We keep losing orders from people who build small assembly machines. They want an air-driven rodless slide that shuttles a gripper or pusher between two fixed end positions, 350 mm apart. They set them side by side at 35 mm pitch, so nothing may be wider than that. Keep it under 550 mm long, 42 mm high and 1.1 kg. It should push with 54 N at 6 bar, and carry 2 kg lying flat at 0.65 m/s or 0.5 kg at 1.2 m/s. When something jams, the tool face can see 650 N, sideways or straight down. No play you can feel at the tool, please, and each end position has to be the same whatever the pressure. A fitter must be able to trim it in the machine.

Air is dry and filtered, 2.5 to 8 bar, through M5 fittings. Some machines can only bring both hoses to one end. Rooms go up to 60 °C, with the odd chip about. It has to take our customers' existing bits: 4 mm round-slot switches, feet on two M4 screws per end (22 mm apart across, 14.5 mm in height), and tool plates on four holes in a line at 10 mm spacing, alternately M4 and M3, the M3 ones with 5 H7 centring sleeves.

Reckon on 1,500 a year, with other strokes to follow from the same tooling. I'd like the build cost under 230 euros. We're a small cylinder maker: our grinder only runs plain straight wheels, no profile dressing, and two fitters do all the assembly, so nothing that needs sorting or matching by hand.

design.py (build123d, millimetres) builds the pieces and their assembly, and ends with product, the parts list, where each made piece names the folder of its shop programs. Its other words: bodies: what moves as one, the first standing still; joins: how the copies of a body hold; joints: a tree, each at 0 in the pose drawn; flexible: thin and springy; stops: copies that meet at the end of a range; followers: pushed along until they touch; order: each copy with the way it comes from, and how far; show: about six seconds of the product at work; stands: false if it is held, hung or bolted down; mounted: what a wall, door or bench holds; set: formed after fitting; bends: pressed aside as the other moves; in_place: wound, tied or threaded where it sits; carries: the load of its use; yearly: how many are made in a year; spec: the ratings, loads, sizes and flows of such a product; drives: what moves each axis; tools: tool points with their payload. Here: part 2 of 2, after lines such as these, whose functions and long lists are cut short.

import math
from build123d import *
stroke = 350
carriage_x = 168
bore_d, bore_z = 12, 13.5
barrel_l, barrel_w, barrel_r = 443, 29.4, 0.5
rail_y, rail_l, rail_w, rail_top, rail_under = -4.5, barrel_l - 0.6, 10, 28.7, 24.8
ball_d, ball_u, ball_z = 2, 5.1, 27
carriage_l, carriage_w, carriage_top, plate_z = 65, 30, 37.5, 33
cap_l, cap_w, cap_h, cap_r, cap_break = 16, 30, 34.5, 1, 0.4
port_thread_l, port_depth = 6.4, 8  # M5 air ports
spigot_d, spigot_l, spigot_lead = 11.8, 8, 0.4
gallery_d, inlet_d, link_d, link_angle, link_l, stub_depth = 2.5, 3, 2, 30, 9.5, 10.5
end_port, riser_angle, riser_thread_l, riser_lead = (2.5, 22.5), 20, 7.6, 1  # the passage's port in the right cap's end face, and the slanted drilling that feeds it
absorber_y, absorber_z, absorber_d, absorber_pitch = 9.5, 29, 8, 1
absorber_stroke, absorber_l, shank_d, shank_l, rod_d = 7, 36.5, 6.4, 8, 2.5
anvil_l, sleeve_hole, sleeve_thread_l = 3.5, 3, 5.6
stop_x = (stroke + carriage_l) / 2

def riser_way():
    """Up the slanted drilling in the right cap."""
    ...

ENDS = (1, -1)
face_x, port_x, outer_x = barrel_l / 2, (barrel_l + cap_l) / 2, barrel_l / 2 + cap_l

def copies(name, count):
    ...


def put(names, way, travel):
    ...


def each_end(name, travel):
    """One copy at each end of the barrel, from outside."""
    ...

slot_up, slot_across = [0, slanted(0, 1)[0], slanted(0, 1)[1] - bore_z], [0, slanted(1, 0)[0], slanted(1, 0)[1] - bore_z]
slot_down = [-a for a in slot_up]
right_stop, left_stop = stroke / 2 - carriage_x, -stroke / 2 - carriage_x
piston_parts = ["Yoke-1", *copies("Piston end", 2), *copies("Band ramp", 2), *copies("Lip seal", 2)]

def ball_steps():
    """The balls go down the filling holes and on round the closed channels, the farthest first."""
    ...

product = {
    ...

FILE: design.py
    "joints": [
        {"name": "travel", "type": "slide", "on": "frame", "moves": "carriage", "at": [carriage_x, rail_y, ball_z], "axis": [1, 0, 0], "range": [left_stop, right_stop]},
        {"name": "right absorber", "type": "slide", "on": "frame", "moves": "right rod", "at": [stop_x, absorber_y, absorber_z], "axis": [1, 0, 0], "range": [0, absorber_stroke]},
        {"name": "left absorber", "type": "slide", "on": "frame", "moves": "left rod", "at": [-stop_x, absorber_y, absorber_z], "axis": [-1, 0, 0], "range": [0, absorber_stroke]},
    ],
    "stops": [
        {"joint": "travel", "at": right_stop, "between": ["Carriage-1", "Stop sleeve-1"]},
        {"joint": "travel", "at": left_stop, "between": ["Carriage-1", "Stop sleeve-2"]},
    ],
    "followers": [
        {"joint": "right absorber", "between": ["Absorber rod-1", "Carriage-1"], "toward": -1},
        {"joint": "left absorber", "between": ["Absorber rod-2", "Carriage-1"], "toward": -1},
    ],
    # The band is straight and never takes a set. Its dip under the yoke is elastic and travels with the piston, and so is left undrawn
    "bends": [["Sealing band-1", name] for name in piston_parts],
    # 113 mm2 of piston: 68 N at 6 bar, 90 N at 8 bar. The speed is that of the empty carriage; the machine's exhaust throttles set it
    "drives": [{"joint": "travel", "by": ["Barrel-1", "Piston end-1"], "rated": 68, "peak": 90, "speed": 1200, "brake": False}],
    # The absorbers limit speed and payload together. The 7 mm that are used take 1.14 J: at 8 bar that is 2 kg at 0.65 m/s, 1 kg at 0.9, or 0.5 kg at 1.2
    "tools": [{"on": "Carriage-1", "at": [carriage_x, rail_y, carriage_top], "payload_kg": 2}],
    "order": [
        {"put": ["Barrel-1"]},
        put(["Rail-1"], (1, 0, 0), barrel_l + 5),
        {"group": "plate", "steps": [
            {"put": ["Carriage-1"]},
            put(copies("Block dowel", 4), (0, 0, -1), 15)]},
        {"group": "table", "steps": [
            {"put": ["Ball return cover-1"]},
            put(copies("Raceway block", 4), (0, 0, 1), 15),
            *ball_steps(),
            put(copies("Wiper", 2), (0, 0, 1), 10),
            put(["@plate"], (0, 0, 1), 15),
            put(copies("Cover screw", 2), (0, 0, -1), 15),
            # the front blocks are tightened while a gauge bar holds their tongues against the datum
            put(copies("Block screw", 8)[:4], (0, 0, 1), 10)]},
        *[{"group": f"piston end {k + 1}", "steps": [
            {"put": [f"Piston end-{k + 1}"]},
            put([f"Magnet-{k + 1}"], (end, 0, 0), 15),
            put([f"Lip seal-{k + 1}"], (end, 0, 0), 10)]} for k, end in enumerate(ENDS)],
        {"group": "slide", "steps": [
            {"put": ["Yoke-1"]},
            put(copies("Band ramp", 2), slot_across, 15),
            put(["@piston end 1"], slot_down, 20),
            put(["@piston end 2"], slot_down, 20),
            put(copies("Piston pin", 4), slot_across, 15),
            put(["@table"], (0, 0, 1), 20)]},
        # the rear blocks are still slack, so the balls run on to the rail with play
        put(["@slide"], (1, 0, 0), barrel_l + 5),
        # with their screws snug, the rear blocks are set against the rail until the play is gone at all four adjusting screws, and then tightened
        put(copies("Block screw", 8)[4:], (0, 0, 1), 10),
        put(copies("Adjusting screw", 4), (0, 1, 0), 15),
        # a draw tape, laid through piston and bore, pulls the band in; a stroke by hand presses it into the slot, and it is clamped while its tails are held taut
        {"put": ["Sealing band-1"], "in_place": "threaded"},
        *each_end("Band clamp", 10),
        put(copies("Clamp screw", 2), slot_up, 20),
        # the absorber is set to a gauge and locked on the bench, where a socket reaches nut and sleeve
        # in service it is reset through the barrel's notch; a cap comes off with its absorber still set, and lays the clamp bare
        *[{"group": name.lower(), "steps": [
            {"put": [f"{name}-1"]},
            put([f"Bore O ring-{k + 1}"], (-end, 0, 0), 10),
            put([f"Passage O ring-{k + 1}", f"Cap dowel-{k + 1}"], (-end, 0, 0), 15),
            put([f"Absorber body-{k + 1}", f"Absorber rod-{k + 1}"], (end, 0, 0), 45),
            put([f"Lock nut-{k + 1}"], (-end, 0, 0), 22),
            put([f"Stop sleeve-{k + 1}"], (-end, 0, 0), 19)]} for k, (name, end) in enumerate(zip(("Right cap", "Left cap"), ENDS))],
        put(["@right cap"], (1, 0, 0), 30),
        put(["@left cap"], (-1, 0, 0), 30),
        put(["Cap screw-1", "Cap screw-2"], (1, 0, 0), 30),
        put(["Cap screw-3", "Cap screw-4"], (-1, 0, 0), 30),
        *each_end("Port plug", 10),
        put(["Port plug-3", "Port plug-4"], (0, 1, 0), 10),
        put(["Port plug-5"], (1, 0, 0), 10),
        put(["Port plug-6"], riser_way(), 10),
    ],
    "show": [
        {"move": {"travel": left_stop}, "seconds": 1.3},
        {"move": {"travel": right_stop}, "seconds": 1.3},
        {"move": {"travel": left_stop}, "seconds": 1},
        {"move": {"travel": right_stop}, "seconds": 1},
        {"move": {"travel": 0}, "seconds": 0.8},
    ],
    "stands": False,
    "mounted": ["Right cap-1", "Left cap-1"],
    "carries": [{"on": ["Carriage-1"], "newtons": 650}],
    "spec": {
        "size": [2 * (stop_x + anvil_l + absorber_l), cap_w, carriage_top],
        "grams": 980,
        "mates": [["Right cap-1", "M5"], ["Left cap-1", "M5"], ["Right cap-1", "M4"], ["Left cap-1", "M4"], ["Carriage-1", "M4"], ["Carriage-1", "M3"]],
        "work": [{"drive": "travel", "by": "fluid", "out": "travel", "travel": stroke, "newtons": 54, "rated": 68}],
        "loads": [{"in": "Barrel-1", "bar": 8}, {"on": "Carriage-1", "newtons": 650, "way": [0, 1, 0], "at": [carriage_x, rail_y, carriage_top]}],
        "flows": [
            {"of": "air", "bar": 8, "in": [port_x, 1 - cap_w / 2, bore_z], "out": [face_x - spigot_l - 2, 0, bore_z], "bore": link_d},
            {"of": "air", "bar": 8, "in": [-port_x, 1 - cap_w / 2, bore_z], "out": [spigot_l + 2 - face_x, 0, bore_z], "bore": link_d},
            {"of": "air", "bar": 8, "in": [port_x, cap_w / 2 - port_thread_l, bore_z], "out": [spigot_l + 2 - face_x, 0, bore_z], "bore": link_d},
            {"of": "air", "bar": 8, "in": [outer_x - port_thread_l, *end_port], "out": [spigot_l + 2 - face_x, 0, bore_z], "bore": link_d},
        ],
    },
}
